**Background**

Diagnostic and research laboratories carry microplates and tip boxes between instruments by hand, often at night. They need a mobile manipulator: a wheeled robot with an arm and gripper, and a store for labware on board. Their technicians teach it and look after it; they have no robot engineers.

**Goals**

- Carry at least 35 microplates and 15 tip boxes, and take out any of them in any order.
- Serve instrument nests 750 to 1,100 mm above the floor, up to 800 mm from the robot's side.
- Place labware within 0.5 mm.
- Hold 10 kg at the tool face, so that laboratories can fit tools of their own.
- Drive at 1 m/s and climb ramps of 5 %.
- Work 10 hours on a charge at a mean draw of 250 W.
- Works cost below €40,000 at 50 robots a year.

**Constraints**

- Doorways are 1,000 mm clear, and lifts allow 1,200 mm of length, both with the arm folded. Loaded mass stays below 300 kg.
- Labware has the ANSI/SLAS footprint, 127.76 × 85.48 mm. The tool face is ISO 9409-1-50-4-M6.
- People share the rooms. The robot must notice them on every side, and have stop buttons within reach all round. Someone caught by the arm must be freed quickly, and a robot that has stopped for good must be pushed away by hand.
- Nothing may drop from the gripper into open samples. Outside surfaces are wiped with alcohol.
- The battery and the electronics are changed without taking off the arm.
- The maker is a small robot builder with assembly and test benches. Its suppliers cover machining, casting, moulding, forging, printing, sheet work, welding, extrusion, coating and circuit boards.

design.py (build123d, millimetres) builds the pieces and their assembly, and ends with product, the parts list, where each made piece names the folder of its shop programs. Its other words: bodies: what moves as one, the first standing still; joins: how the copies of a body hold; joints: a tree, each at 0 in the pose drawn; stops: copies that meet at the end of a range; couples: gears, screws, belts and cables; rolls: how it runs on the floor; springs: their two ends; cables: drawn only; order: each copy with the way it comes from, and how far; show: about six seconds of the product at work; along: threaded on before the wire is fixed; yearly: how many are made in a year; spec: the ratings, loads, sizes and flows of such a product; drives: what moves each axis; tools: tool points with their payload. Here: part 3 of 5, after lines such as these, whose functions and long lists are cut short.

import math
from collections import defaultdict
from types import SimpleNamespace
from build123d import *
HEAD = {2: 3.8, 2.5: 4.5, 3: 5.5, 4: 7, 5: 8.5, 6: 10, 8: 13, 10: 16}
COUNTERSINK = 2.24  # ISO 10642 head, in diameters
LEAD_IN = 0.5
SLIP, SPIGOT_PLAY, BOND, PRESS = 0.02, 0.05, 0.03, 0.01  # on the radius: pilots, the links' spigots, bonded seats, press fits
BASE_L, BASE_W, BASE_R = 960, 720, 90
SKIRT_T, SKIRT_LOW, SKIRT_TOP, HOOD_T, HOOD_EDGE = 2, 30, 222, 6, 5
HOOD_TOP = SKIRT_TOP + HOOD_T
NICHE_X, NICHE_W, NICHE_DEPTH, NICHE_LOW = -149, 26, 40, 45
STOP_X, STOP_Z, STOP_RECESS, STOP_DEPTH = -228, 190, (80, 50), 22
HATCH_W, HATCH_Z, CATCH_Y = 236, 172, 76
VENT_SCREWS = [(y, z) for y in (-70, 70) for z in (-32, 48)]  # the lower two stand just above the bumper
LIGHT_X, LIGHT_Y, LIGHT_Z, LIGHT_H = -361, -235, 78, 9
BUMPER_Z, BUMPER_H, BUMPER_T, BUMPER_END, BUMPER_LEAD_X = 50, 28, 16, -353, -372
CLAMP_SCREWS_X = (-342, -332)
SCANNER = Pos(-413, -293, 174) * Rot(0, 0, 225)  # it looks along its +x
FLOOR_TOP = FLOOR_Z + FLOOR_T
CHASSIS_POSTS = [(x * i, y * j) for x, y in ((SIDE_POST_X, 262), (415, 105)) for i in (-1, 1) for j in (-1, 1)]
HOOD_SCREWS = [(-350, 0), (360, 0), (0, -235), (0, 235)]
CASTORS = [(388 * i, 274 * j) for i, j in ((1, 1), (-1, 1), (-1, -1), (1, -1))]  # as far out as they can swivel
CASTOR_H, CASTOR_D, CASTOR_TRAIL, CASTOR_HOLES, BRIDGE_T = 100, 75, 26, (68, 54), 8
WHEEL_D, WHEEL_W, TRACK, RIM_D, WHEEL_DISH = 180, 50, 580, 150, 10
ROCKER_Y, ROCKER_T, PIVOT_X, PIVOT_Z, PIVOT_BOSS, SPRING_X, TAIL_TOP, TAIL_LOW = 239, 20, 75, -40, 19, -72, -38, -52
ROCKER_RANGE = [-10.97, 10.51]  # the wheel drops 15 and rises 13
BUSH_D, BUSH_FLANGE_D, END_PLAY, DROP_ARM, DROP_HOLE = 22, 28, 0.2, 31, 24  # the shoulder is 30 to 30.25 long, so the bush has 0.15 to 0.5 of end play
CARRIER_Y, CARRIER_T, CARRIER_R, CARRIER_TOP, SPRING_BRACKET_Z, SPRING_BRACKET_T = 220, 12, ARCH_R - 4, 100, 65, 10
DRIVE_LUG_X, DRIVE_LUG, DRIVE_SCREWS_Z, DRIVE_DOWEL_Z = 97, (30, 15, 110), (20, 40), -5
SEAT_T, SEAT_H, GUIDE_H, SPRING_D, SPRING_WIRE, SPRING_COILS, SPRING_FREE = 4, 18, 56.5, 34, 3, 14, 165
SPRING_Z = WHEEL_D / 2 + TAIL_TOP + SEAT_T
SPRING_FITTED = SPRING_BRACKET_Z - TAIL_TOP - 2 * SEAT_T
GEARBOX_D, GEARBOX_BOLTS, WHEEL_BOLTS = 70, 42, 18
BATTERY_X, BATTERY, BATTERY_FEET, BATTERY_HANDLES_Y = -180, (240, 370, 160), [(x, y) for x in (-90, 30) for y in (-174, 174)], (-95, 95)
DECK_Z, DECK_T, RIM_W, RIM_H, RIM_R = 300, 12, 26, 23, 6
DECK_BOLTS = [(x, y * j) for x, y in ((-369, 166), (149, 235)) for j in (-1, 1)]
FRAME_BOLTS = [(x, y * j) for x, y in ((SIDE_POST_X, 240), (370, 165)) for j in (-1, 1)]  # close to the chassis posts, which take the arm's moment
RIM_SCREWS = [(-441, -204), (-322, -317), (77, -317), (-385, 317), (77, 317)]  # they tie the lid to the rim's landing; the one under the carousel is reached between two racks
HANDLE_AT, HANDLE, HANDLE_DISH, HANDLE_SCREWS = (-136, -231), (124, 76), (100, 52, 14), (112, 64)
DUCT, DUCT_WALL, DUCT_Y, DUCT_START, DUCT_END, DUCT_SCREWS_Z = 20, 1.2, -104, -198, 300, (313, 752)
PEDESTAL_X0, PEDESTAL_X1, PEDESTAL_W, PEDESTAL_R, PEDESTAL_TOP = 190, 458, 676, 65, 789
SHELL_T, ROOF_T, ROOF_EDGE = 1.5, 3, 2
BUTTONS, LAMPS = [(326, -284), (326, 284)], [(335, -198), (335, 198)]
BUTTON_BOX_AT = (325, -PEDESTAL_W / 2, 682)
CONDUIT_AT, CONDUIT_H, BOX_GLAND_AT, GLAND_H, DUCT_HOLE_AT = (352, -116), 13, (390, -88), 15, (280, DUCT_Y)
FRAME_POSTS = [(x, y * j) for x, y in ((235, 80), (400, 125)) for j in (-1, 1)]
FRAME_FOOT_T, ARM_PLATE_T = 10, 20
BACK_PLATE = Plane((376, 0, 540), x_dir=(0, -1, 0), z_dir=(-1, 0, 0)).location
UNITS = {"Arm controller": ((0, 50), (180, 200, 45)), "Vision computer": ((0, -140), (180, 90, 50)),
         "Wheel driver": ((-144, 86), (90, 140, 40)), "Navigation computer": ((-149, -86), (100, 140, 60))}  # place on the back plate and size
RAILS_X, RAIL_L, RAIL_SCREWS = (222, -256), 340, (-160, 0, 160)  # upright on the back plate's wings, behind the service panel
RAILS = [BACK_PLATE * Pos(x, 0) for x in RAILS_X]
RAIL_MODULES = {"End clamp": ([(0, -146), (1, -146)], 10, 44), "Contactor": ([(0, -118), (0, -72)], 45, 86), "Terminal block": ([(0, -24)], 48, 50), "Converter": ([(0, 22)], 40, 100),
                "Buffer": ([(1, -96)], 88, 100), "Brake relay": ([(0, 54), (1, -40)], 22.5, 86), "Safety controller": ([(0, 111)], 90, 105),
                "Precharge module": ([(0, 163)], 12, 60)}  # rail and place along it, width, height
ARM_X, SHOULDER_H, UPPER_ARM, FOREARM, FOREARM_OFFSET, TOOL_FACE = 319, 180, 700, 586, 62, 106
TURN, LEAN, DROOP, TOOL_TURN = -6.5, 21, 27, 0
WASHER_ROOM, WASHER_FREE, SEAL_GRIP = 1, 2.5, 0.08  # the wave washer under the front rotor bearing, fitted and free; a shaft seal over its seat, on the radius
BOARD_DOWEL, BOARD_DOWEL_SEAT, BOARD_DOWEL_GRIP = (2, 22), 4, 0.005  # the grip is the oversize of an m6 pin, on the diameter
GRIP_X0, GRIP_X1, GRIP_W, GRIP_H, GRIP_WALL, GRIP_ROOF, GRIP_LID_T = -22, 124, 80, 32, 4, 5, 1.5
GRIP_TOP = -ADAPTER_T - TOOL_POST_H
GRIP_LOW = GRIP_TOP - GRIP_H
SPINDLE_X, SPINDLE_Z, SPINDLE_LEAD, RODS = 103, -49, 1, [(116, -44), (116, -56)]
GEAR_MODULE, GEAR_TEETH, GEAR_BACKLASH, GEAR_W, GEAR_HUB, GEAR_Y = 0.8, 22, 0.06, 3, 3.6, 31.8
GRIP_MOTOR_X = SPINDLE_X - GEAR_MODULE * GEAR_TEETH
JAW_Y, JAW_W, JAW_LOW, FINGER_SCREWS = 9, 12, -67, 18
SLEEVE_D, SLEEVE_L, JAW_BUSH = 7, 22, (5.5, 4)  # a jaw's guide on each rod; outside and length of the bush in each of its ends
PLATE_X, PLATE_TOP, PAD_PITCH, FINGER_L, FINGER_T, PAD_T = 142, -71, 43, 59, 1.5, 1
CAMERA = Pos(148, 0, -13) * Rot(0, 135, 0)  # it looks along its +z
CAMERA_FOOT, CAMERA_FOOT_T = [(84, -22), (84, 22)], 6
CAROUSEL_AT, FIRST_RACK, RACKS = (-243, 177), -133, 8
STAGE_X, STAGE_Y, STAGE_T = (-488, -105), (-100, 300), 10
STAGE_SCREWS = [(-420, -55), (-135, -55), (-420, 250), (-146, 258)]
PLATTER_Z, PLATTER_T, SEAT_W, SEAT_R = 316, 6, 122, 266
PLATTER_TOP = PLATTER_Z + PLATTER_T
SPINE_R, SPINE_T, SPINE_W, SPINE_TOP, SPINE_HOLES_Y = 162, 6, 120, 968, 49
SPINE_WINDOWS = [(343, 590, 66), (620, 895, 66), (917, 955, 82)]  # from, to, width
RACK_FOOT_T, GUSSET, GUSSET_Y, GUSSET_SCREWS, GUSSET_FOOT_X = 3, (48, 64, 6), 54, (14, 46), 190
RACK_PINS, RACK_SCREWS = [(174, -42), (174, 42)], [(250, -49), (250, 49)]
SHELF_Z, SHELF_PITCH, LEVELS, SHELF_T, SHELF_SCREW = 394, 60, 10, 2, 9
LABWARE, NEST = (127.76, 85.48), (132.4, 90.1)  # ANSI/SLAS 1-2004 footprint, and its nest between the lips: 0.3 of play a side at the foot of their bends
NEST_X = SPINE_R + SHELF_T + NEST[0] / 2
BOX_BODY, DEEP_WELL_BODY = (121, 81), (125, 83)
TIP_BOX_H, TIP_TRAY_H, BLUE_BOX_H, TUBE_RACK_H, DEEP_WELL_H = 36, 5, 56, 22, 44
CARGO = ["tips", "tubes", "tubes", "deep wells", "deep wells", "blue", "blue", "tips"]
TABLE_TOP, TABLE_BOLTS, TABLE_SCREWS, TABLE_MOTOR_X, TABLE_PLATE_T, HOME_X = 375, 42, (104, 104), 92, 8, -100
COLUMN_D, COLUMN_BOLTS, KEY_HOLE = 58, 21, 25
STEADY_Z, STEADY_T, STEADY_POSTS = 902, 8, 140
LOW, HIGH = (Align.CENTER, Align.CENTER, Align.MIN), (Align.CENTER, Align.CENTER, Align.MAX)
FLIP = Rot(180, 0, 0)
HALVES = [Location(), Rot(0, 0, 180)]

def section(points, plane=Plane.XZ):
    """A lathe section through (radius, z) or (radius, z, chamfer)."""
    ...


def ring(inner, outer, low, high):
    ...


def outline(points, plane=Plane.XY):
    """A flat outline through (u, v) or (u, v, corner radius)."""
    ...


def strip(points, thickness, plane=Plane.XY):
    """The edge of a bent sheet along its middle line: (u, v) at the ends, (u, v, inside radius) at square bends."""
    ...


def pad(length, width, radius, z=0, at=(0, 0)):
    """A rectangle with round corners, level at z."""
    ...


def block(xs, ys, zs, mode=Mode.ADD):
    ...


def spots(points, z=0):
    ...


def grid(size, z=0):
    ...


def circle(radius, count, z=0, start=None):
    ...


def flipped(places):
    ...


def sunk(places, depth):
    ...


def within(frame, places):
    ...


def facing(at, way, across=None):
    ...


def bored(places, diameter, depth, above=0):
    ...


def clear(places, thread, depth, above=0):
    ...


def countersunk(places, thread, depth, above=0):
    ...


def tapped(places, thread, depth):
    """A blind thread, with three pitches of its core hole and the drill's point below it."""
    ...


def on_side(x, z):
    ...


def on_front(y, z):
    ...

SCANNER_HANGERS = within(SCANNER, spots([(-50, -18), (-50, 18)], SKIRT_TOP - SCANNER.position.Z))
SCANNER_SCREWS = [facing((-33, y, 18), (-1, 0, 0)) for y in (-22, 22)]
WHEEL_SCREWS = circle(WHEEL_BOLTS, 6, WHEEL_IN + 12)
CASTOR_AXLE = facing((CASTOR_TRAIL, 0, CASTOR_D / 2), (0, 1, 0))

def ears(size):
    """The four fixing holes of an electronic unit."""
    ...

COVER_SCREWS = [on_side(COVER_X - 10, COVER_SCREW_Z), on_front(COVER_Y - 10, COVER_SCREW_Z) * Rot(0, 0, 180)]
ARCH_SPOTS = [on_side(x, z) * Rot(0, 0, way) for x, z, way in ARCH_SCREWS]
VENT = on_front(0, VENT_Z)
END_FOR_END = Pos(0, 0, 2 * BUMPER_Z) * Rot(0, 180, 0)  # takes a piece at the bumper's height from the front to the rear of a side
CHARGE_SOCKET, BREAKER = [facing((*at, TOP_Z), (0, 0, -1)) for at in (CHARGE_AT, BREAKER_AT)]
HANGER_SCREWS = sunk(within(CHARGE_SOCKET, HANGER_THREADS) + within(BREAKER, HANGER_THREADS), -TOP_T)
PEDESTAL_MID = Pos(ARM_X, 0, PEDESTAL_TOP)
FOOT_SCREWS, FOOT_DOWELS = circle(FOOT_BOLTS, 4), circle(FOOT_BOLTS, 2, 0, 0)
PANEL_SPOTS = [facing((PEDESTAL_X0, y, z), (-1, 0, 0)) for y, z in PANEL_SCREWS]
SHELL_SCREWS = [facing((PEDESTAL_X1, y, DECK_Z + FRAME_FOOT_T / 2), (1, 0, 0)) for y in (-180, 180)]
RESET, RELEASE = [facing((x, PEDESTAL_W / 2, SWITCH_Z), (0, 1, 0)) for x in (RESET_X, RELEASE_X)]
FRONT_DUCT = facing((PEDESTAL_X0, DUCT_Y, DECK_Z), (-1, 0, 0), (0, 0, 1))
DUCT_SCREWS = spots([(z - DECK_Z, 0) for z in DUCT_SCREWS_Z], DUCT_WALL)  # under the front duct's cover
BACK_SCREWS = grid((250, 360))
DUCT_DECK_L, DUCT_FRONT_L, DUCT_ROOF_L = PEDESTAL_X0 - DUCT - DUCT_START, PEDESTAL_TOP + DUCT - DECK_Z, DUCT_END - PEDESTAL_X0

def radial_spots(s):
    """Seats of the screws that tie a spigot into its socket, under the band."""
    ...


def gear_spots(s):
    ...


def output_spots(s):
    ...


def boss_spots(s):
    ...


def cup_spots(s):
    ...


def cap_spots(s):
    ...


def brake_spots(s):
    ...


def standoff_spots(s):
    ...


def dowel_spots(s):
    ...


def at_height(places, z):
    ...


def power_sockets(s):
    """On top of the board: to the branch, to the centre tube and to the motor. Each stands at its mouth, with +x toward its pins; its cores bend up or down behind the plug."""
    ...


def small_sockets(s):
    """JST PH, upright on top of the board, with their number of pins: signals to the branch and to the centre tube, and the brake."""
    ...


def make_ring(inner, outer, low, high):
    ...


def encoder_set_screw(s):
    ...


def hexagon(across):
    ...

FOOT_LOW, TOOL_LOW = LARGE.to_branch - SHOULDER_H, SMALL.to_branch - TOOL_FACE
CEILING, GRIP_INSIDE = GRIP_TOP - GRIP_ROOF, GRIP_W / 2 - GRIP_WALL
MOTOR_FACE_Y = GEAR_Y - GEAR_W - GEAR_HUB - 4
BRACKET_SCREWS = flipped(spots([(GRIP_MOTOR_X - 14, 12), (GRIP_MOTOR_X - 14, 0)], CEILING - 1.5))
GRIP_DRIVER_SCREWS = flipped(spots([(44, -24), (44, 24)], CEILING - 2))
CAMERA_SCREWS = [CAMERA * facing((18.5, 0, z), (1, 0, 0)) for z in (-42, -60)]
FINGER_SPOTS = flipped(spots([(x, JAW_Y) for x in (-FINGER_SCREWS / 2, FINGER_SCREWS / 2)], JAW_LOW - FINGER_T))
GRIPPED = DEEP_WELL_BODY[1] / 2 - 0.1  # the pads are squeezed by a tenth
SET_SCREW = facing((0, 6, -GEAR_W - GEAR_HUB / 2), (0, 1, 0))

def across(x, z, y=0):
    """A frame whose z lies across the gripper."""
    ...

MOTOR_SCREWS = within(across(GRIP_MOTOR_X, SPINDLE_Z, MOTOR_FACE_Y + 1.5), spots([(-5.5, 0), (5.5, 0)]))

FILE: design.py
def make_jaw():
    with BuildPart() as jaw:
        over_lid = [(SPINDLE_X - 7, GRIP_LOW + 1.5, 2), (GRIP_X1 + 0.5, GRIP_LOW + 1.5, 5), (GRIP_X1 + 4, JAW_LOW)]
        extrude(outline([*over_lid, (PLATE_X + 26, JAW_LOW), (PLATE_X + 26, JAW_LOW + 4), (PLATE_X + 6, -50, 6), (GRIP_X1 + 6, -50, 5), (GRIP_X1 - 2, CEILING - 1, 2), (SPINDLE_X - 7, CEILING - 1, 2)], Plane.XZ), JAW_W / 2, both=True)
        bored([across(SPINDLE_X, SPINDLE_Z, JAW_W / 2)], 10 + 2 * BOND, JAW_W)
        bored([across(x, z, JAW_W / 2) for x, z in RODS], SLEEVE_D - 2 * PRESS, JAW_W)
        tapped(within(Pos(PLATE_X, -JAW_Y, FINGER_T), FINGER_SPOTS), 3, 7.5)
    return jaw.part


def make_jaw_sleeve():
    """Flush with the jaw's inner face, it holds two bushes far apart, so that the pads' lever doesn't cock the jaw on its rods."""
    bore, outside, end = JAW_BUSH[0] / 2, SLEEVE_D / 2, SLEEVE_L / 2
    with BuildPart() as sleeve:
        revolve(section([(bore, -end), (outside, -end, 0.3), (outside, end, 0.3), (bore, end)]))
    return sleeve.part


def make_finger():
    """Built about the middle of the plate that it grips."""
    z, y = JAW_LOW - FINGER_T / 2, GRIPPED + PAD_T + FINGER_T / 2
    with BuildPart() as finger:
        extrude(pad(FINGER_L, 35, 2, JAW_LOW - FINGER_T, (0, 20.5)), FINGER_T)
        for x in (-PAD_PITCH / 2, PAD_PITCH / 2):
            extrude(strip([(30, z), (y, z, FINGER_T), (y, PLATE_TOP - 13)], FINGER_T, Plane.YZ.offset(x)), 5, both=True)
        clear(FINGER_SPOTS, 3, FINGER_T)
    return finger.part


def make_finger_pad():
    with BuildPart() as finger_pad:
        extrude(pad(10, 10, 1), PAD_T)
    return finger_pad.part


def make_spindle():
    with BuildPart() as spindle:
        revolve(section([(0, 0.2 - GRIP_INSIDE), (2, 0.2 - GRIP_INSIDE, 0.3), (2, -GEAR_Y), (3, -GEAR_Y), (3, GEAR_Y - GEAR_W - GEAR_HUB), (2, GEAR_Y - GEAR_W - GEAR_HUB), (2, GRIP_INSIDE - 0.2, 0.3), (0, GRIP_INSIDE - 0.2)]))
    return spindle.part


def make_spindle_nut():
    return make_ring(3.03, 5, -JAW_W / 2, JAW_W / 2)


def make_bush(outside, length, oversize=0):
    return make_ring(2.02, outside / 2 + oversize, -length / 2, length / 2)


def involute_teeth(module, teeth, backlash):
    """The outline of a 20 degree spur gear, with a tooth on +x."""
    pitch = module * teeth / 2
    base, root, tip = pitch * math.cos(math.radians(20)), pitch - 1.25 * module, pitch + module
    unrolled = lambda r: math.tan(math.acos(base / r)) - math.acos(base / r)
    half = lambda r: math.pi / 2 / teeth - backlash / 2 / pitch + unrolled(pitch) - unrolled(max(r, base))
    radii = [root, *[base + (tip - base) * k / 4 for k in range(5)]]
    flank = [(r, -half(r)) for r in radii] + [(r, half(r)) for r in radii[::-1]]
    return outline([(r * math.cos(a + 2 * math.pi * k / teeth), r * math.sin(a + 2 * math.pi * k / teeth)) for k in range(teeth) for r, a in flank])


def make_gear():
    with BuildPart() as gear:
        extrude(involute_teeth(GEAR_MODULE, GEAR_TEETH, GEAR_BACKLASH), GEAR_W, dir=(0, 0, -1))
        revolve(ring(0, 6, -GEAR_W - GEAR_HUB, -GEAR_W))
        bored([Location()], 4 + PRESS, GEAR_W + GEAR_HUB)
        bored([SET_SCREW], 2, 6)
    return gear.part


def make_gripper_motor():
    with BuildPart() as motor:
        revolve(section([(0, -46), (7.5, -46), (7.5, -40), (8, -40), (8, 0), (2.05, 0), (2.05, -8), (0, -8)]))
        bored(spots([(-5.5, 0), (5.5, 0)]), 2, 4)
    return motor.part


def make_gripper_shaft():
    return make_ring(0, 2, -7.9, GEAR_Y - MOTOR_FACE_Y)


def make_motor_bracket():
    y = MOTOR_FACE_Y + 0.75
    with BuildPart() as bracket:
        extrude(strip([(-5, CEILING - 0.75), (y, CEILING - 0.75, 1.5), (y, SPINDLE_Z - 8)], 1.5, Plane.YZ.offset(GRIP_MOTOR_X - 19)), 28.4, dir=(1, 0, 0))
        clear(BRACKET_SCREWS, 3, 1.5)
        clear(MOTOR_SCREWS, 2, 1.5)
        bored([across(GRIP_MOTOR_X, SPINDLE_Z, MOTOR_FACE_Y + 1.5)], 5.5, 1.5)
    return bracket.part


def make_gripper_driver():
    with BuildPart() as driver:
        block((32, 56), (-29, 29), (CEILING - 2, CEILING))
        block((32, 56), (-19, 19), (CEILING - 18, CEILING))
        clear(GRIP_DRIVER_SCREWS, 3, 2)
    return driver.part


def make_camera():
    with BuildPart() as camera:
        revolve(section([(0, -30), (14, -30), (14, -11), (30, -11, 3), (30, 11, 1), (27, 11), (14, 1), (0, 1)]))
        extrude(pad(29, 29, 3, -72), 42)
        bored(sunk(within(CAMERA.inverse(), CAMERA_SCREWS), 4), 3, 6)
    return camera.part


def make_camera_bracket():
    upper, lower = [(CAMERA * Pos(18, 0, z)).position for z in (-68, -34)]
    x = CAMERA_FOOT[0][0]
    with BuildPart() as bracket:
        with Locations(CAMERA * Pos(16.5, 0, -51)):
            Box(4, 26, 34)
        for side in (-1, 1):
            extrude(outline([(x - 5, GRIP_TOP), (x + 7, GRIP_TOP), (x + 7, -12, 10), (lower.X, lower.Z), (upper.X, upper.Z), (x - 5, 2, 20)], Plane.XZ.offset(-side * 10.5)), 2.5, both=True)
            extrude(pad(16, 20, 2, GRIP_TOP, (x, side * 18)), CAMERA_FOOT_T)
        clear(CAMERA_SCREWS, 3, 4)
        clear(spots(CAMERA_FOOT, GRIP_TOP + CAMERA_FOOT_T), 3, CAMERA_FOOT_T)
    return bracket.part


# ======================================================================== carousel: built about its axis, at true heights
STAGE_TOP = DECK_Z + STAGE_T
RACK_TURNS = [Rot(0, 0, 360 * k / RACKS) for k in range(RACKS)]
COLUMN_FOOT, COLUMN_HEAD = flipped(circle(COLUMN_BOLTS, 4, DECK_Z)), circle(COLUMN_BOLTS, 4, TABLE_TOP + TABLE_PLATE_T)
HIDDEN_BOLT = Vector(DECK_BOLTS[1]) - Vector(CAROUSEL_AT)  # the deck's bolt under the stage
TABLE_SPOTS, STEADY_FEET = flipped(circle(TABLE_BOLTS, 6, PLATTER_Z)), flipped(circle(STEADY_POSTS, 4, PLATTER_Z, 180 / RACKS))
STEADY_HEADS, HOME_FLAG = circle(STEADY_POSTS, 4, STEADY_Z + STEADY_T, 180 / RACKS), Rot(0, 0, 180 - FIRST_RACK) * Pos(-HOME_X, 0, PLATTER_TOP)
STEADY_SCREW = facing((SPINE_R, 0, STEADY_Z + STEADY_T / 2), (1, 0, 0))
FOOT_TOP = PLATTER_TOP + RACK_FOOT_T
GUSSET_BACK = [facing((SPINE_R - SPINE_T, 0, FOOT_TOP + z), (-1, 0, 0)) for z in GUSSET_SCREWS]
GUSSET_UNDER = Pos(GUSSET_FOOT_X, 0, PLATTER_TOP) * FLIP
GUSSETS = [Pos(0, -GUSSET_Y), Pos(0, GUSSET_Y)]
SHELF_SPOTS = [facing((SPINE_R + SHELF_T, y, SHELF_SCREW), (1, 0, 0)) for y in (-SPINE_HOLES_Y, SPINE_HOLES_Y)]


def make_stage():
    (x0, x1), (y0, y1) = [(a - centre, b - centre) for (a, b), centre in zip((STAGE_X, STAGE_Y), CAROUSEL_AT)]
    with BuildPart() as stage:
        extrude(outline([(x0, y0, 5), (x1, y0, 5), (x1, y1, 5), (x0, y1, 5)], Plane.XY.offset(DECK_Z)), STAGE_T)
        countersunk(within(Pos(*CAROUSEL_AT).inverse(), spots(STAGE_SCREWS, STAGE_TOP)) + COLUMN_FOOT, 6, STAGE_T)
        extrude(pad(8, 84, 3, DECK_Z, (0, -32)), STAGE_T, mode=Mode.SUBTRACT)  # the lead passes under the column
        bored([Pos(HIDDEN_BOLT.X, HIDDEN_BOLT.Y, STAGE_TOP)], KEY_HOLE, STAGE_T)
    return stage.part


def make_column():
    with BuildPart() as column:
        revolve(section([(12, STAGE_TOP), (COLUMN_D / 2, STAGE_TOP), (COLUMN_D / 2, TABLE_TOP, 1), (12, TABLE_TOP, 1)]))
        tapped(sunk(COLUMN_FOOT, STAGE_T) + sunk(COLUMN_HEAD, TABLE_PLATE_T), 6, 14)
    return column.part


def make_table_case():
    low = PLATTER_TOP + 9
    with BuildPart() as case:
        extrude(pad(130, 130, 8, low), TABLE_TOP - low)
        extrude(pad(70, 66, 8, low + 12, (TABLE_MOTOR_X - 3, 0)), TABLE_TOP - low - 12)
        extrude(pad(60, 60, 10, TABLE_TOP, (TABLE_MOTOR_X + 1, 0)), 150)  # servo, brake and driver
        revolve(section([(0, low), (52.1, low), (52.1, low + 16), (31, low + 16), (31, TABLE_TOP), (0, TABLE_TOP)]), mode=Mode.SUBTRACT)
        bored(grid(TABLE_SCREWS, TABLE_TOP), 6, 15)
    return case.part


def make_table_output():
    with BuildPart() as output:
        revolve(section([(31, PLATTER_TOP), (52, PLATTER_TOP, LEAD_IN), (52, PLATTER_TOP + 24.9), (31, PLATTER_TOP + 24.9)]))
        bored(sunk(TABLE_SPOTS, PLATTER_T), 5, 13)
    return output.part


def make_table_plate():
    top = TABLE_TOP + TABLE_PLATE_T
    with BuildPart() as plate:
        extrude(outline([(62, -62, 8), (62, 62, 8), (-62, 62, 8), (HOME_X - 12, 12, 10), (HOME_X - 12, -12, 10), (-62, -62, 8)], Plane.XY.offset(TABLE_TOP)), TABLE_PLATE_T)
        clear(grid(TABLE_SCREWS, top) + COLUMN_HEAD, 6, TABLE_PLATE_T)
        bored([Pos(0, 0, top)], 20, TABLE_PLATE_T)
        bored([Pos(HOME_X, 0, top)], 8, TABLE_PLATE_T)
    return plate.part


def make_home_switch():
    with BuildPart() as switch:
        revolve(ring(0, 4, PLATTER_TOP + 7.5, TABLE_TOP + TABLE_PLATE_T + 10))
        extrude(Pos(0, 0, TABLE_TOP + TABLE_PLATE_T) * hexagon(13), 4)
    return switch.part


def make_platter():
    y = SEAT_W / 2
    arm = [(SEAT_R, -y, 8), (SEAT_R, y, 8), (y / math.tan(math.pi / RACKS), y, 3)]
    with BuildPart() as platter:
        extrude(outline([(*tuple((turn * Pos(x, v)).position)[:2], r) for turn in RACK_TURNS for x, v, r in arm], Plane.XY.offset(PLATTER_Z)), PLATTER_T)
        with BuildSketch(Plane.XY.offset(PLATTER_Z)):
            Circle(COLUMN_D / 2 + 3)
            with PolarLocations(215, RACKS):
                with GridLocations(0, 27, 1, 3):
                    RectangleRounded(62, 16, 3)
        extrude(amount=PLATTER_T, mode=Mode.SUBTRACT)
        countersunk(TABLE_SPOTS, 5, PLATTER_T)
        countersunk(STEADY_FEET, 6, PLATTER_T)
        bored([HOME_FLAG], 6, PLATTER_T)
        bored(circle(HIDDEN_BOLT.length, 2, PLATTER_TOP, 540 / RACKS), KEY_HOLE, PLATTER_T)  # the platter is turned to bring these over the screws below it
        bored([turn * spot for turn in RACK_TURNS for spot in spots(RACK_SCREWS, PLATTER_TOP)], 5, PLATTER_T)
        bored([turn * spot for turn in RACK_TURNS for spot in spots(RACK_PINS, PLATTER_TOP)], 5 - 2 * PRESS, PLATTER_T)
    return platter.part


def make_steady_post():
    with BuildPart() as post:
        revolve(ring(0, 8, PLATTER_TOP, STEADY_Z))
        tapped([Pos(0, 0, PLATTER_TOP) * FLIP, Pos(0, 0, STEADY_Z)], 6, 16)
    return post.part


def make_steady():
    with BuildPart() as steady:
        with BuildSketch(Plane.XY.offset(STEADY_Z)) as plan:
            RegularPolygon(SPINE_R - SPINE_T, RACKS, major_radius=False, rotation=180 / RACKS)
            fillet(plan.vertices(), 10)
            Circle(STEADY_POSTS - 18, mode=Mode.SUBTRACT)
        extrude(amount=STEADY_T)
        countersunk(STEADY_HEADS, 6, STEADY_T)
        tapped(sunk([turn * STEADY_SCREW for turn in RACK_TURNS], SPINE_T), 4, 12)
    return steady.part


def make_spine():
    plane, y = Plane.YZ.offset(SPINE_R - SPINE_T), SPINE_W / 2
    with BuildPart() as spine:
        extrude(outline([(-y, PLATTER_TOP), (y, PLATTER_TOP), (y, SPINE_TOP, 18), (-y, SPINE_TOP, 18)], plane), SPINE_T)
        with BuildSketch(plane):
            for low, high, width in SPINE_WINDOWS:
                with Locations((0, (low + high) / 2)):
                    RectangleRounded(width, high - low, 7)
        extrude(amount=SPINE_T, mode=Mode.SUBTRACT)
        bored([Pos(-SHELF_T, 0, SHELF_Z + k * SHELF_PITCH / 2) * spot for k in range(2 * LEVELS - 1) for spot in SHELF_SPOTS], 4, SPINE_T)
        countersunk([gusset * spot for gusset in GUSSETS for spot in GUSSET_BACK], 3, SPINE_T)
        countersunk([STEADY_SCREW], 4, SPINE_T)
    return spine.part


def make_rack_foot():
    y, end = SEAT_W / 2, SEAT_R - 4
    window = [(184, 34, 4), (192, 34, 3), (192, 42, 4), (236, 42, 4), (236, 34, 3), (250, 34, 6)]
    with BuildPart() as foot:
        extrude(outline([(SPINE_R, -y, 1), (end, -y, 8), (end, y, 8), (SPINE_R, y, 1)], Plane.XY.offset(PLATTER_TOP)), RACK_FOOT_T)
        extrude(outline([(x, -v, r) for x, v, r in window] + window[::-1], Plane.XY.offset(PLATTER_TOP)), RACK_FOOT_T, mode=Mode.SUBTRACT)
        clear(spots(RACK_SCREWS, FOOT_TOP), 5, RACK_FOOT_T)
        bored(spots(RACK_PINS, FOOT_TOP), 5.3, RACK_FOOT_T)
        countersunk([gusset * GUSSET_UNDER for gusset in GUSSETS], 3, RACK_FOOT_T)
    return foot.part


def make_gusset():
    length, height, thickness = GUSSET
    with BuildPart() as gusset:
        extrude(outline([(SPINE_R, FOOT_TOP), (SPINE_R + length, FOOT_TOP), (SPINE_R + length, FOOT_TOP + 5, 3), (SPINE_R + 6, FOOT_TOP + height, 3), (SPINE_R, FOOT_TOP + height)], Plane.XZ), thickness / 2, both=True)
        tapped(sunk(GUSSET_BACK, SPINE_T) + sunk([GUSSET_UNDER], RACK_FOOT_T), 3, 8)
    return gusset.part


def make_shelf():
    """Its seat is z = 0; the back flange and six lips hold the labware, and their bends lead it in."""
    t, lip, end, side = SHELF_T, 7, SPINE_R + SHELF_T + NEST[0], NEST[1] / 2
    half = [(SPINE_R + 4, SPINE_W / 2 - 2), (SPINE_R + 10, SPINE_W / 2 - 2, 3), (SPINE_R + 16, side - t - 1, 4), (end - t - 1, side - t - 1, 3)]
    with BuildPart() as shelf:
        extrude(outline([(x, -y, *r) for x, y, *r in half] + half[::-1], Plane.XY.offset(-t)), t)
        extrude(strip([(SPINE_R + t / 2, 16), (SPINE_R + t / 2, -t / 2, t), (SPINE_R + 6, -t / 2)], t, Plane.XZ), SPINE_W / 2 - 2, both=True)
        for way in (-1, 1):
            extrude(strip([(end - 6, -t / 2), (end + t / 2, -t / 2, t), (end + t / 2, lip)], t, Plane.XZ.offset(way * 28)), 7, both=True)
            for x in (NEST_X - 40, NEST_X + 48):  # clear of the fingers
                extrude(strip([(way * (side - 6), -t / 2), (way * (side + t / 2), -t / 2, t), (way * (side + t / 2), lip)], t, Plane.YZ.offset(x)), 6, both=True)
        clear(SHELF_SPOTS, 4, t)
    return shelf.part


# ======================================================================== labware, ANSI/SLAS
def labware_body(size, height):
    extrude(pad(*LABWARE, 3), 2.4)
    extrude(pad(*size, 3), height)


def wells(top, width, depth):
    with BuildSketch(Plane.XY.offset(top)) as grid_of_wells:
        with GridLocations(9, 9, 12, 8):
            Rectangle(width, width)
    extrude(grid_of_wells.sketch, -depth, mode=Mode.SUBTRACT)


def make_deep_well_plate():
    with BuildPart() as plate:
        labware_body(DEEP_WELL_BODY, DEEP_WELL_H)
        wells(DEEP_WELL_H, 8, DEEP_WELL_H - 3)
    return plate.part


def make_tube_rack():
    with BuildPart() as rack:
        labware_body(BOX_BODY, TUBE_RACK_H)
        extrude(pad(BOX_BODY[0] - 3.4, BOX_BODY[1] - 3.4, 2, TUBE_RACK_H), 4)
        wells(TUBE_RACK_H + 4, 7, TUBE_RACK_H)
    return rack.part


def latch(profile, frame):
    """The same piece of a latch in both end walls; its section is drawn from the inner face of the wall."""
    for half in HALVES:
        extrude(frame * half * Pos(BOX_BODY[0] / 2 - 1.5, 0) * section(profile), 12, both=True)


def barbs(frame=Location()):
    """Inside a rim. Both latches hold a full box that is lifted by its lid"""
    latch([(0.5, 0.3), (0, 0.3), (-1.2, 2), (-1.2, 2.5), (0.5, 2.5)], frame)


def tongues(frame=Location()):
    """They spring in behind the barbs"""
    latch([(-2.8, -2), (0.5, -2), (0.5, 0), (-1.4, 0), (-1.4, 2.6), (-0.7, 2.6), (-0.7, 3.2), (-1.6, 4.8), (-2.8, 4.8)], frame)


def ribs(low, high, proud):
    """Upright, along the sides and across the ends."""
    with Locations((0, 0, low)):
        with GridLocations(27, BOX_BODY[1] + proud - 0.5, 4, 2):
            Box(1.5, proud + 0.5, high - low, align=LOW)
        with GridLocations(BOX_BODY[0] + proud - 0.5, 18, 2, 4):
            Box(proud + 0.5, 1.5, high - low, align=LOW)


def make_box(height, with_tray):
    with BuildPart() as box:
        labware_body(BOX_BODY, height)
        extrude(pad(BOX_BODY[0] - 3, BOX_BODY[1] - 3, 2, 1.5), height, mode=Mode.SUBTRACT)
        ribs(2.4, height, 0.8)
        barbs(Pos(0, 0, height) * FLIP) if with_tray else tongues(Pos(0, 0, height))
    return box.part


def make_tip_tray():
    with BuildPart() as tray:
        extrude(pad(BOX_BODY[0] + 2, BOX_BODY[1] + 2, 4), TIP_TRAY_H)
        extrude(pad(BOX_BODY[0] - 11, BOX_BODY[1] - 6, 2, TIP_TRAY_H), 11)
        wells(TIP_TRAY_H + 11, 6.5, 13)
        tongues(FLIP)
        tongues(Pos(0, 0, TIP_TRAY_H))
    return tray.part


def make_lid(height, on_box=False):
    with BuildPart() as lid:
        extrude(pad(*BOX_BODY, 3), height)
        extrude(pad(BOX_BODY[0] - 3, BOX_BODY[1] - 3, 2), height - 1.2, mode=Mode.SUBTRACT)
        if on_box:
            ribs(0, height - 3, 0.5)
            barbs()
    return lid.part


# ======================================================================== screws and pins: a screw bears on z = 0, its shank points to -z
def make_screw(standard, thread, length):
    r, head = thread / 2, HEAD[thread] / 2
    tip = [(0, -length), (r, -length, 0.1 * thread)]
    profile, top, key = {"ISO4762": ([(r, 0), (head, 0), (head, thread, 0.1 * thread), (0, thread)], thread, 0.8),
                         "ISO7380": ([(r, 0), (0.94 * thread, 0), (0.94 * thread, 0.12 * thread), (0.7 * thread, 0.4 * thread), (0.42 * thread, 0.55 * thread), (0, 0.55 * thread)], 0.55 * thread, 0.62),
                         "ISO10642": ([(r, -0.62 * thread), (COUNTERSINK * r, 0), (0, 0)], 0, 0.62),
                         "ISO4026": ([(r, 0), (0, 0)], 0, 0.45)}[standard]
    with BuildPart() as screw:
        revolve(section(tip + profile))
        extrude(Pos(0, 0, top) * hexagon(key * thread), -0.42 * thread, mode=Mode.SUBTRACT)
    return screw.part


def make_pin(diameter, length):
    with BuildPart() as pin:
        revolve(section([(0, 0), (diameter / 2, 0, 0.1 * diameter), (diameter / 2, length, 0.1 * diameter), (0, length)]))
    return pin.part


# ======================================================================== layout: every copy with its body, its joins and its step of the order
UP, DOWN = (0, 0, 1), (0, 0, -1)
SCREW_NAMES = {"ISO4762": "Cap screw", "ISO7380": "Button screw", "ISO10642": "Countersunk screw", "ISO4026": "Set screw"}
places, bodies, screws = defaultdict(list), defaultdict(list), {}
order, joins, joints, couples, drives, stops, springs, cables = [], [], [], [], [], [], [], []


def point(frame, x=0, y=0, z=0):
    return [round(v, 3) for v in (frame * Pos(x, y, z)).position]


def way(frame, x=0, y=0, z=1):
    return [round(v, 6) for v in ((frame * Pos(x, y, z)).position - frame.position).normalized()]


def place(piece, body, *frames):
    names = [f"{piece}-{len(places[piece]) + k + 1}" for k in range(len(frames))]
    places[piece] += frames
    bodies[body] += names
    return names


def put(steps, names, come_from, travel=120):
    steps.append({"put": names, "from": list(come_from), "travel": travel})


def fit(steps, piece, body, frames, come_from=UP, travel=120, to=(), by=None):
    """Places copies of a piece, puts them in as one step, and joins each to the copies in "to"."""
    names = place(piece, body, *(frames if isinstance(frames, list) else [frames]))
    put(steps, names, come_from, travel)
    joins.extend([name, other, by] for name in names for other in ([to] if isinstance(to, str) else to))
    return names if isinstance(frames, list) else names[0]


def screw(steps, standard, thread, length, body, seats, black=False, reach=0):
    """Every screw is set with medium thread locker."""
    piece = f"{'Black screw' if black else SCREW_NAMES[standard]} M{thread}x{length}"
    screws[piece] = (standard, thread, length, black)
    by_way = defaultdict(list)
    for seat in seats:
        by_way[tuple(round(v, 4) + 0.0 for v in way(seat))].append(seat)
    for alike in by_way.values():
        put(steps, place(piece, body, *alike), way(alike[0]), length + 5 + reach)


def group(steps, name, inner, come_from, travel):
    steps.append({"group": name, "steps": inner})
    put(steps, ["@" + name], come_from, travel)


def stretch_on(piece, body, frame):
    name, = place(piece, body, frame)
    order.append({"put": [name], "in_place": "wound"})
    return name


def hinge(name, on, moves, frame, **more):
    joints.append({"name": name, "type": "hinge", "on": on, "moves": moves, "at": point(frame), "axis": way(frame), **more})


def upright(x, y):
    """The frame of a plate that stands along the base, at the axle's height."""
    return Pos(x, y, WHEEL_D / 2) * Rot(90, 0, 0)


HERE = Location()

# ---- chassis, MAG welded
floor = fit(order, "Floor plate", "base", HERE)
CORNERS = [at * Rot(0, 0, 90 * k) for k, at in enumerate(spots(CASTORS))]
fit(order, "Castor bridge", "base", CORNERS, to=floor, by="weld")
for side in (-1, 1):
    for x in (-DRIVE_LUG_X, DRIVE_LUG_X):
        lug = fit(order, "Drive lug", "base", upright(x, side * (CARRIER_Y - CARRIER_T - DRIVE_LUG[1] / 2)), to=floor, by="weld")
        fit(order, "Dowel 8x20", "base", facing((x, side * (CARRIER_Y - CARRIER_T - 11), WHEEL_D / 2 + DRIVE_DOWEL_Z), (0, side, 0)), (0, side, 0), 20, lug, "press")
CLAMPS = [half * end * on_side(sum(CLAMP_SCREWS_X) / 2, BUMPER_Z) for half in HALVES for end in (HERE, END_FOR_END)]
fit(order, "Skirt lug", "base", sunk(CLAMPS, SKIRT_T), to=floor, by="weld")
posts = fit(order, "Chassis post", "base", spots(CHASSIS_POSTS, FLOOR_TOP), to=floor, by="weld")
top_plate = fit(order, "Top plate", "base", HERE, to=posts, by="weld")
fit(order, "Deck post", "base", spots(DECK_BOLTS + FRAME_BOLTS, SKIRT_TOP), to=top_plate, by="weld")

# ---- castors
wheels = []
for number, (at, corner) in enumerate(zip(spots(CASTORS), CORNERS), 1):
    fork, wheel = f"castor fork {number}", f"castor wheel {number}"
    parts = place("Castor plate", "base", corner) + place("Castor fork", fork, at) + place("Castor wheel", wheel, at * CASTOR_AXLE)
    put(order, parts, DOWN)
    screw(order, "ISO4762", 8, 12, "base", flipped(within(corner, grid(CASTOR_HOLES, CASTOR_H - 4))))
    hinge(f"castor swivel {number}", "base", fork, at * Pos(0, 0, 86))
    hinge(wheel, fork, wheel, at * CASTOR_AXLE)
    wheels.append([wheel, parts[2]])

# ---- scanners, charge socket and breaker
for number, half in enumerate(HALVES, 1):
    steps, at = [], half * SCANNER
    fit(steps, "Scanner bracket", "base", at)
    put(steps, place("Scanner", "base", at) + place("Scanner window", "base", at), way(at, 1, 0, 0))
    screw(steps, "ISO4762", 3, 8, "base", within(at, SCANNER_SCREWS))
    group(order, f"scanner {number}", steps, way(at, 1, 0, 0), 150)
    screw(order, "ISO10642", 3, 10, "base", within(half, SCANNER_HANGERS))
fit(order, "Charge socket", "base", CHARGE_SOCKET, (1, 0, 0))
fit(order, "Main breaker", "base", BREAKER, (1, 0, 0))
screw(order, "ISO10642", 4, 12, "base", HANGER_SCREWS)

# ---- hood, TIG welded and dressed
steps, catches = [], []
hood_top = fit(steps, "Hood top", "base", HERE)
[fit(steps, "Neck", "base", half, to=hood_top, by="weld") for half in HALVES]
side_skirts = [fit(steps, "Side skirt", "base", half, DOWN, to=hood_top, by="weld") for half in HALVES]
corner_skirts = [fit(steps, "Corner skirt", "base", half, DOWN, to=[hood_top, other], by="weld") for half, other in zip(HALVES, side_skirts[::-1])]
for half, side_skirt, corner_skirt in zip(HALVES, side_skirts, corner_skirts):
    fit(steps, "Screw tab", "base", within(half, ARCH_SPOTS), way(half, 0, 1, 0), 30, side_skirt, "weld")
    for spot in within(half, COVER_SCREWS):
        fit(steps, "Screw tab", "base", spot, way(spot, z=-1), 30, corner_skirt, "weld")
for half, piece in zip(HALVES, ("Loudspeaker", "Fan")):
    fit(steps, piece, "base", half * VENT, way(half * VENT, z=-1), 40)
    screw(steps, "ISO7380", 4, 8, "base", within(half * VENT, spots(VENT_SCREWS)))
    catches.append(fit(steps, "Hatch catch", "base", [half * on_front(y, SKIRT_TOP) for y in (-CATCH_Y, CATCH_Y)], way(half * VENT, z=-1), 30, hood_top, "glue"))
group(order, "hood", steps, UP, 280)
screw(order, "ISO7380", 6, 12, "base", spots(HOOD_SCREWS, HOOD_TOP))

# ---- drive units. On the bench the spring goes in free, the rocker is swung shut on it with 85 N, and the drop screw holds it there.
# With the base jacked up by 20, the unit goes in, and is changed, through the wheel arch: four screws beside the tyre, and its plugs
for side, name in ((-1, "left"), (1, "right")):
    rocker, wheel, unit, outward = f"{name} rocker", f"{name} wheel", [], (0, side, 0)
    axle = facing((0, side * (ROCKER_Y - ROCKER_T / 2), WHEEL_D / 2), outward, (1, 0, 0))
    on_carrier = lambda x, z: facing((x, side * CARRIER_Y, WHEEL_D / 2 + z), outward)
    pivot, seat = (PIVOT_X, side * ROCKER_Y, WHEEL_D / 2 + PIVOT_Z), Pos(SPRING_X, side * ROCKER_Y)
    bracket = seat * Pos(0, 0, WHEEL_D / 2 + SPRING_BRACKET_Z) * Rot(0, 0, 90 + 90 * side)
    carrier = fit(unit, "Drive carrier", "base", upright(0, side * (CARRIER_Y - CARRIER_T / 2)))
    fit(unit, "Spring bracket", "base", bracket, outward, 30, carrier, "weld")
    guide = fit(unit, "Spring guide", "base", bracket * FLIP, DOWN, 30)
    screw(unit, "ISO10642", 6, 20, "base", [bracket * Pos(0, 0, SPRING_BRACKET_T)])
    spring = fit(unit, "Wheel spring", rocker, seat * Pos(0, 0, SPRING_Z), DOWN)
    steps = []
    arm = fit(steps, "Rocker", rocker, upright(0, side * ROCKER_Y))
    fit(steps, "Rocker bush", rocker, facing(pivot, outward), (0, -side, 0), 40, arm, "press")
    lower_seat = fit(steps, "Spring seat", rocker, seat * Pos(0, 0, SPRING_Z - SEAT_T))
    screw(steps, "ISO4762", 6, 16, rocker, [seat * Pos(0, 0, WHEEL_D / 2 + TAIL_LOW + 7) * FLIP])
    group(unit, rocker, steps, DOWN, 140)
    fit(unit, "Pivot screw", "base", on_carrier(PIVOT_X, PIVOT_Z), outward, 60)
    drop_screw = fit(unit, "Drop screw", "base", on_carrier(PIVOT_X, PIVOT_Z + DROP_ARM), outward, 60)
    gearmotor = place("Wheel gearmotor", rocker, axle) + place("Wheel flange", wheel, axle)
    put(unit, gearmotor, (0, -side, 0))
    screw(unit, "ISO4762", 6, 20, rocker, flipped(within(axle, circle(GEARBOX_BOLTS, 4, -8))), reach=210)
    steps = []
    hub = fit(steps, "Wheel hub", wheel, axle)
    tyre = fit(steps, "Tyre", wheel, axle, outward, to=hub, by="glue")
    group(unit, wheel, steps, outward, 80)
    screw(unit, "ISO4762", 6, 20, wheel, within(axle, WHEEL_SCREWS))
    group(order, f"{name} drive", unit, outward, 380)
    screw(order, "ISO4762", 6, 25, "base", [on_carrier(x, z) for x in (-DRIVE_LUG_X, DRIVE_LUG_X) for z in DRIVE_SCREWS_Z], reach=140)
    hinge(rocker, "base", rocker, facing(pivot, (0, 1, 0)), range=ROCKER_RANGE, holds_by="load")
    hinge(wheel, rocker, wheel, facing((0, side * TRACK / 2, WHEEL_D / 2), (0, 1, 0)))
    stops += [{"joint": rocker, "at": ROCKER_RANGE[0], "between": [arm, drop_screw]}, {"joint": rocker, "at": ROCKER_RANGE[1], "between": [lower_seat, guide]}]
    springs.append({"copy": spring, "from": [rocker, point(seat, z=SPRING_Z)], "to": ["base", point(seat, z=SPRING_Z + SPRING_FITTED)]})
    drives.append({"joint": wheel, "by": gearmotor, "rated": 23, "peak": 60, "speed": 640, "brake": True})  # 1.27 N m x 20 x 0.9; 1 m/s
    wheels.append([wheel, tyre])

# ---- covers, stops, lights and bumpers
for half, side_skirt, corner_skirt, other_side, its_catches in zip(HALVES, side_skirts, corner_skirts, side_skirts[::-1], catches):
    aside, ahead = way(half, 0, -1, 0), way(half, -1, 0, 0)
    fit(order, "Wheel cover", "base", half, aside, 40)
    screw(order, "ISO7380", 4, 6, "base", within(half, ARCH_SPOTS))
    steps = []
    cover = fit(steps, "Scanner cover", "base", half)
    fit(steps, "Cover top", "base", half, UP, 20, cover, "weld")
    order += [{"group": f"scanner cover {cover[-1]}", "steps": steps}, {"put": [f"@scanner cover {cover[-1]}"], "path": [[0, 0, 40], [round(180 * v, 3) for v in way(half, -1, -1, 0)]]}]
    screw(order, "ISO7380", 4, 6, "base", within(half, COVER_SCREWS))
    fit(order, "Hatch", "base", half * on_front(0, (HATCH_Z + SKIRT_TOP) / 2), ahead, 40, its_catches, "magnet")
    steps, at = [], half * Pos(NICHE_X, -BASE_W / 2)
    niche = fit(steps, "Antenna niche", "base", at)
    fit(steps, "Antenna", "base", at * Pos(0, NICHE_DEPTH - 26, 58), aside, 60)
    fit(steps, "Lock nut M8", "base", at * facing((0, NICHE_DEPTH - 0.1, 58), (0, -1, 0)), way(half, 0, 1, 0), 15)
    group(order, f"antenna {niche[-1]}", steps, aside, 70)
    joins += [[niche, corner_skirt, "glue"], [niche, hood_top, "glue"]]
    steps, at = [], half * on_side(STOP_X, STOP_Z)
    cup = fit(steps, "Stop cup", "base", at)
    fit(steps, "Stop button", "base", at * Pos(0, 0, -STOP_DEPTH), aside, 70)
    fit(steps, "Lock nut M22", "base", at * Pos(0, 0, -STOP_DEPTH - 2.5), way(at, z=-1), 40)
    group(order, f"stop {cup[-1]}", steps, aside, 80)
    joins.append([cup, corner_skirt, "glue"])
    fit(order, "Light strip", "base", half * Pos(0, 0, LIGHT_Z), way(half, -1, -1, 0), 120, corner_skirt, "glue")
    fit(order, "Light strip", "base", half * Pos(0, 0, LIGHT_Z) * Rot(0, 180, 0), way(half, 1, -1, 0), 120, side_skirt, "glue")
    fit(order, "Bumper", "base", half * Pos(0, 0, BUMPER_Z), ahead, 160, [corner_skirt, other_side], "glue")
for clamp in CLAMPS:
    fit(order, "Bumper clamp", "base", clamp, way(clamp), 50)
    screw(order, "ISO7380", 4, 12, "base", within(clamp, spots([(-5, 0), (5, 0)], 3)))

# ---- deck, with its rim TIG welded from below
steps = []
deck = fit(steps, "Deck", "base", HERE)
rims = [fit(steps, "Deck rim", "base", half, way(half, 0, -1, 0), 380, deck, "weld") for half in HALVES]
fit(steps, "Rim landing", "base", HERE, DOWN, 30, rims, "weld")
group(order, "deck", steps, UP, 60)

# ---- pedestal
steps = []
frame_foot = fit(steps, "Frame foot", "base", HERE)
posts = fit(steps, "Frame post", "base", [Pos(x, y, DECK_Z + FRAME_FOOT_T) for x, y in FRAME_POSTS], to=frame_foot, by="weld")
arm_plate = fit(steps, "Arm plate", "base", PEDESTAL_MID * Pos(0, 0, -ROOF_T), to=posts, by="weld")
fit(steps, "Dowel 8x20", "base", within(PEDESTAL_MID * Pos(0, 0, -13), FOOT_DOWELS), UP, 30, arm_plate, "press")
group(order, "pedestal frame", steps, UP, 60)
screw(order, "ISO4762", 10, 40, "base", spots(FRAME_BOLTS, DECK_Z + FRAME_FOOT_T))
steps = []
fit(steps, "Back plate", "base", BACK_PLATE)
for piece, (at, size) in UNITS.items():
    fit(steps, piece, "base", BACK_PLATE * Pos(*at), way(BACK_PLATE))
    screw(steps, "ISO4762", 4, 6, "base", within(BACK_PLATE * Pos(*at), ears(size)))
rails = fit(steps, "DIN rail", "base", RAILS, way(BACK_PLATE))
screw(steps, "ISO7380", 4, 6, "base", [rail * Pos(0, y, 1) for rail in RAILS for y in RAIL_SCREWS])
for piece, (seats, _, _) in RAIL_MODULES.items():
    for rail, y in seats:
        fit(steps, piece, "base", RAILS[rail] * Pos(0, y), way(BACK_PLATE), 30, rails[rail], "snap")
order += [{"group": "controllers", "steps": steps}, {"put": ["@controllers"], "path": [[-10, 0, 0], [0, -460, 0]]}]
screw(order, "ISO4762", 4, 8, "base", within(BACK_PLATE, BACK_SCREWS), reach=180)
steps = []
shell = fit(steps, "Pedestal shell", "base", HERE)
fit(steps, "Panel frame", "base", HERE, UP, 500, shell, "weld")
roof = fit(steps, "Pedestal roof", "base", HERE, UP, 30, shell, "weld")
fit(steps, "Stop well", "base", spots(BUTTONS, PEDESTAL_TOP), UP, 40, roof, "glue")
fit(steps, "Stop button", "base", spots(BUTTONS, PEDESTAL_TOP - STOP_DEPTH), UP, 70)
for piece, at in (("Reset button", RESET), ("Release switch", RELEASE)):
    fit(steps, piece, "base", at, way(at), 50)
    fit(steps, "Lock nut M22", "base", at * Pos(0, 0, -SHELL_T), way(at, z=-1), 40)
for at in spots(LAMPS, PEDESTAL_TOP):
    put(steps, place("Lamp base", "base", at) + place("Lamp dome", "base", at), UP, 40)
fit(steps, "Lock nut M22", "base", spots(BUTTONS, PEDESTAL_TOP - STOP_DEPTH - 2.5) + spots(LAMPS, PEDESTAL_TOP - ROOF_T), DOWN, 520)
CONDUIT_ELBOW = Pos(*CONDUIT_AT, PEDESTAL_TOP) * Rot(0, 0, 208)
fit(steps, "Conduit elbow", "base", CONDUIT_ELBOW, UP, 30)
fit(steps, "Lock nut M20", "base", CONDUIT_ELBOW * Pos(0, 0, -ROOF_T), DOWN, 520)
fit(steps, "Cable gland", "base", Pos(*BOX_GLAND_AT, PEDESTAL_TOP), UP, 20)
fit(steps, "Lock nut M12", "base", Pos(*BOX_GLAND_AT, PEDESTAL_TOP - ROOF_T), DOWN, 520)
fit(steps, "Grommet", "base", Pos(*DUCT_HOLE_AT, PEDESTAL_TOP), UP, 20, roof, "snap")
group(order, "pedestal shell", steps, UP, 520)
screw(order, "ISO7380", 4, 10, "base", SHELL_SCREWS)
BUTTON_BOX = facing(BUTTON_BOX_AT, (0, -1, 0), (1, 0, 0)) * Rot(0, 0, 38)
box = place("Button box", "base", BUTTON_BOX) + place("Box knob", "base", BUTTON_BOX) + place("Box keys", "base", BUTTON_BOX, BUTTON_BOX * Rot(0, 0, 90)) + place("Box sleeve", "base", BUTTON_BOX)
box += place("Box switch", "base", BUTTON_BOX)
put(order, box, (0, -1, 0), 30)
joins.append([box[0], shell, "magnet"])
fit(order, "Service panel", "base", HERE, (-1, 0, 0), 40)
screw(order, "ISO7380", 4, 6, "base", PANEL_SPOTS, black=True)

# ---- the battery goes in, and is changed, through the deck's opening
BATTERY_AT, HANDLE_FRAME, steps = Pos(BATTERY_X, 0, FLOOR_TOP), Pos(*HANDLE_AT, DECK_Z), []
fit(order, "Battery", "base", BATTERY_AT, travel=280)
screw(order, "ISO4762", 6, 10, "base", within(BATTERY_AT, spots(BATTERY_FEET, 4)), reach=260)
deck_lid = fit(steps, "Deck lid", "base", HERE)
put(steps, place("Handle", "base", HANDLE_FRAME) + place("Handle grip", "base", HANDLE_FRAME), UP, 40)
screw(steps, "ISO7380", 4, 10, "base", within(HANDLE_FRAME, grid(HANDLE_SCREWS, 1.2)))
group(order, "deck lid", steps, UP, 60)
screw(order, "ISO10642", 10, 30, "base", spots(DECK_BOLTS, DECK_Z), black=True)
screw(order, "ISO7380", 4, 16, "base", spots(RIM_SCREWS, DECK_Z))

COUPLER = Pos(DUCT_START - 64, DUCT_Y - 20, DECK_Z) * Rot(0, 0, 14)
for piece, at, taped_to in (("Front duct", FRONT_DUCT, ()), ("Roof duct", Pos(PEDESTAL_X0, DUCT_Y, PEDESTAL_TOP), roof), ("Deck duct", Pos(DUCT_START, DUCT_Y - 6, DECK_Z), deck_lid)):
    duct = fit(order, piece, "base", at, way(at), 40, taped_to, "glue")
    if not taped_to:
        screw(order, "ISO7380", 4, 8, "base", within(at, DUCT_SCREWS))
    fit(order, f"{piece} cover", "base", at, way(at), 20, duct, "snap")
for duct, end in (("Front duct-1", FRONT_DUCT * Pos(DUCT_FRONT_L, 0)), ("Roof duct-1", Pos(DUCT_END, DUCT_Y, PEDESTAL_TOP))):
    fit(order, "Duct end", "base", end, way(end, 1, 0, 0), 15, duct, "glue")
coupler = place("Lead coupler", "base", COUPLER) + place("Lead plug", "base", COUPLER)
put(order, coupler, UP, 40)
joins.append([coupler[0], deck_lid, "rests"])

# ---- carousel
CAROUSEL = Pos(*CAROUSEL_AT)
TURNTABLE, steps = CAROUSEL * Rot(0, 0, FIRST_RACK), []
fit(steps, "Stage", "base", CAROUSEL)
fit(steps, "Column", "base", CAROUSEL)
screw(steps, "ISO10642", 6, 20, "base", within(CAROUSEL, COLUMN_FOOT))
group(order, "stage", steps, UP, 40)
screw(order, "ISO10642", 6, 20, "base", spots(STAGE_SCREWS, STAGE_TOP), black=True)
steps = []
platter = fit(steps, "Platter", "carousel", TURNTABLE)
fit(steps, "Dowel 5x12", "carousel", [TURNTABLE * turn * spot for turn in RACK_TURNS for spot in spots(RACK_PINS, PLATTER_Z)], UP, 20, platter, "press")
screw(steps, "ISO4762", 6, 6, "carousel", [TURNTABLE * HOME_FLAG])
table = place("Rotary table", "base", CAROUSEL) + place("Table output", "carousel", TURNTABLE)
put(steps, table, UP, 40)
screw(steps, "ISO10642", 5, 16, "carousel", within(TURNTABLE, TABLE_SPOTS))
fit(steps, "Steady post", "carousel", [TURNTABLE * Pos(foot.position.X, foot.position.Y) for foot in STEADY_FEET], UP, 40)
screw(steps, "ISO10642", 6, 20, "carousel", within(TURNTABLE, STEADY_FEET))
group(order, "turntable", steps, UP, 100)
fit(order, "Table plate", "base", CAROUSEL, UP, 560)
screw(order, "ISO4762", 6, 20, "base", within(CAROUSEL, grid(TABLE_SCREWS, TABLE_TOP + TABLE_PLATE_T) + COLUMN_HEAD))
fit(order, "Home switch", "base", CAROUSEL * Pos(HOME_X, 0), UP, 80)
fit(order, "Steady", "carousel", TURNTABLE, UP, 30)
screw(order, "ISO10642", 6, 20, "carousel", within(TURNTABLE, STEADY_HEADS))
hinge("carousel", "base", "carousel", CAROUSEL * Pos(0, 0, PLATTER_TOP + 15))
drives.append({"joint": "carousel", "by": table, "rated": 10, "peak": 20, "speed": 45, "brake": True})  # 0.64 N m x 18 x 0.9

STACKS = {"tips": (2, [("Tip box", 0), ("Tip tray", TIP_BOX_H), ("Box lid", TIP_BOX_H + TIP_TRAY_H)]), "blue": (2, [("Blue box", 0), ("Box lid", BLUE_BOX_H)]),
          "tubes": (1, [("Tube rack", 0), ("Rack lid", TUBE_RACK_H)]), "deep wells": (1, [("Deep well plate", 0)])}  # levels to a shelf, and what stands on it
EMPTY_RACK, EMPTY_LEVELS = 4, (LEVELS - 1, 3)  # two nests of the rack at the back are free
for number, (turn, cargo) in enumerate(zip(RACK_TURNS, CARGO)):
    rack, steps, (every, stack) = TURNTABLE * turn, [], STACKS[cargo]
    outward, levels = way(rack, 1, 0, 0), [rack * Pos(0, 0, SHELF_Z + level * SHELF_PITCH) for level in range(0, LEVELS, every)]
    fit(steps, "Spine", "carousel", rack)
    fit(steps, "Gusset", "carousel", within(rack, GUSSETS), outward, 30)
    screw(steps, "ISO10642", 3, 12, "carousel", [rack * gusset * spot for gusset in GUSSETS for spot in GUSSET_BACK])
    fit(steps, "Rack foot", "carousel", rack, DOWN, 20)
    screw(steps, "ISO10642", 3, 10, "carousel", [rack * gusset * GUSSET_UNDER for gusset in GUSSETS])
    shelves = fit(steps, "Shelf", "carousel", levels, outward, 30)
    screw(steps, "ISO7380", 4, 8, "carousel", [level * spot for level in levels for spot in SHELF_SPOTS])
    group(order, f"rack {number + 1}", steps, UP, 680)
    screw(order, "ISO10642", 4, 16, "carousel", [rack * STEADY_SCREW])
    screw(order, "ISO7380", 5, 8, "carousel", within(rack, spots(RACK_SCREWS, FOOT_TOP)))
    filled, below = zip(*[nest for k, nest in enumerate(zip(levels, shelves)) if number != EMPTY_RACK or k not in EMPTY_LEVELS])
    for piece, z in stack:
        names = place(piece, "carousel", *[level * Pos(NEST_X, 0, z) for level in filled])
        lift = 9 if piece != "Box lid" else 19
        order.append({"put": names, "path": [[0, 0, lift], [round(134 * v, 3) for v in outward]]})
        joins += [[name, under, "snap" if piece in ("Tip tray", "Box lid") else "rests"] for name, under in zip(names, below)]
        below = names


# ---- arm
capping = []  # the caps go on last, once the leads have been pushed through and plugged in


def build_joint(name, s, frame, output, housed, driven):
    """One joint module, built aside: "frame" is its housing's, "output" that of what its flange is tied to."""
    rotor, size, cap_way, out_way = f"{name} rotor", s.name, way(frame), way(frame, z=-1)
    part = lambda piece: f"{piece} {size}"

    def bearing(steps, number, z, body, seat, come_from):
        rings = place(f"Bearing {number} outer", housed, frame * Pos(0, 0, z)) + place(f"Bearing {number} inner", body, frame * Pos(0, 0, z))
        put(steps, rings, come_from, 50)
        joins.append([rings[1], seat, "press"])

    drive = []
    cup = fit(drive, part("Motor cup"), housed, frame)
    stator = fit(drive, part("Stator"), housed, frame, out_way, 60, cup, "glue")
    steps = []
    shaft = fit(steps, part("Rotor shaft"), rotor, frame)
    magnets = fit(steps, part("Rotor"), rotor, frame, out_way, 90, shaft, "glue")
    bearing(steps, s.bearing_name, s.front, rotor, shaft, out_way)
    group(drive, f"{name} shaft", steps, out_way, 100)
    bearing(drive, s.bearing_name, s.rear, rotor, shaft, cap_way)
    fit(drive, part("Retaining ring"), rotor, frame, cap_way, 40, shaft, "snap")
    fit(drive, part("Bearing spacer"), housed, frame, cap_way, 40)
    steps = []
    plate = fit(steps, part("Front plate"), housed, frame)
    fit(steps, part("Shaft seal"), housed, frame * Pos(0, 0, s.gear_end - 3), out_way, 15, plate, "press")
    fit(steps, part("Wave washer"), housed, frame * Pos(0, 0, s.front - WASHER_ROOM), cap_way, 20)
    group(drive, f"{name} front plate", steps, out_way, 55)
    steps = []  # the reducer's three parts come loose; the cup is screwed to the output bearing while it is still empty
    put(steps, place(part("Output bearing outer"), housed, frame) + place(part("Output bearing inner"), driven, output), UP)
    flexspline = fit(steps, part("Flexspline"), driven, output, cap_way, 30)
    clamp = fit(steps, part("Clamp ring"), driven, output, cap_way, 60)
    screw(steps, "ISO4762", *s.boss_screw[:2], driven, within(output, boss_spots(s)))
    fit(steps, part("Nose seal"), driven, output * Pos(0, 0, s.hub) * FLIP, cap_way, 40, clamp, "press")
    fit(steps, part("Circular spline"), housed, frame, cap_way, 50)
    generator = fit(steps, part("Wave generator"), rotor, frame, cap_way, 30, shaft, "glue")
    group(drive, f"{name} gear", steps, out_way, 45)
    screw(drive, "ISO4762", *s.cup_screw[:2], housed, within(frame, cup_spots(s)))
    brake = place(part("Brake"), housed, frame) + place(part("Brake hub"), rotor, frame)
    put(drive, brake, cap_way, 30)
    screw(drive, "ISO10642", 3, s.brake_screw, housed, within(frame, brake_spots(s)))
    fit(drive, part("Motor encoder"), rotor, frame, cap_way, 15)
    screw(drive, "ISO4026", 2, 4, rotor, [frame * encoder_set_screw(s)])
    fit(drive, "Standoff", housed, within(frame, standoff_spots(s)), cap_way, 15)
    fit(drive, "Dowel 2x22", housed, within(frame, sunk(dowel_spots(s), BOARD_DOWEL_SEAT)), cap_way, 15, brake[0], "press")
    joins.append([brake[1], shaft, "glue"])

    module = []
    housing = fit(module, part("Housing"), housed, frame)
    group(module, f"{name} drive", drive, out_way, s.length)
    steps = []
    flange = fit(steps, part("Output flange"), driven, output)
    tube = fit(steps, part("Centre tube"), driven, output, cap_way, 35, flange, "glue")  # it cures in a jig that holds its far end on the axis
    fit(steps, part("Cable sleeve"), driven, output, cap_way, s.length, tube, "glue")
    screw(module, "ISO4762", *s.gear_screw[:2], housed, within(frame, gear_spots(s)))
    group(module, f"{name} flange", steps, out_way, s.length)
    screw(module, "ISO4762", *s.output_screw[:2], driven, within(output, output_spots(s)))
    if s.heat_shelf:
        fit(module, part("Gap pad"), housed, frame, cap_way, 45, housing, "glue")  # it sticks by its own tack
    steps = []
    board = fit(steps, part("Driver board"), housed, frame * Pos(0, 0, s.board))
    for piece, spot in [(f"Socket {kind.name}", mouth) for kind, mouth in power_sockets(s)] + [(f"Socket PH{pins}", spot) for pins, spot in small_sockets(s)]:
        fit(steps, piece, housed, frame * spot, cap_way, 15, board, "solder")
    group(module, f"{name} board", steps, cap_way, 45)
    steps = []
    encoder = fit(steps, part("Output encoder"), driven, output)
    bearing(steps, s.tube_bearing_name, s.steady, driven, encoder, cap_way)
    group(module, f"{name} encoder", steps, cap_way, 35)
    fit(module, part("Encoder nut"), driven, output, cap_way, 35)
    fit(module, "Board spacer", housed, within(frame, at_height(standoff_spots(s), s.board_top)), cap_way, 35)
    fit(module, part("Cable plate"), housed, frame, cap_way, 35)
    screw(module, "ISO4762", 3, 16, housed, within(frame, at_height(standoff_spots(s), s.steady_top)))

    steps = []
    fit(steps, part("Cap"), housed, frame)
    fit(steps, part("O-ring"), housed, frame * Pos(0, 0, s.length - 2.4), out_way, 15)
    group(capping, f"{name} cap", steps, cap_way, 25)
    fit(capping, part("Cap ring"), housed, frame, cap_way, 20)
    screw(capping, "ISO4762", *s.cap_screw[:2], housed, within(frame, cap_spots(s)))

    hinge(rotor, housed, rotor, frame * Pos(0, 0, s.stator))  # the flexspline turns against the rotor; J1 and J2 turn their housings instead
    couples.append({"follows": rotor, "drive": name, "ratio": s.ratio if name in ("J1", "J2") else -s.ratio, "between": [generator, flexspline], "unit": True})
    drives.append({"joint": name, "by": [stator, magnets], "rated": s.rated, "peak": s.peak, "speed": s.speed, "brake": True})
    return module


def tie(s, frame, body):
    """The radial screws of a spigot in its socket, and the band over them."""
    screw(order, "ISO10642", *s.radial_screw[:2], body, within(frame, radial_spots(s)))
    stretch_on(f"Band {s.name}", body, frame)


def joint_on(s, frame):
    """The frame of a housing whose branch takes the spigot at that frame."""
    return frame * s.branch.inverse()


J1_OUT = Pos(ARM_X, 0, PEDESTAL_TOP - FOOT_LOW)
J1 = J1_OUT * Rot(0, 0, 180 + TURN)
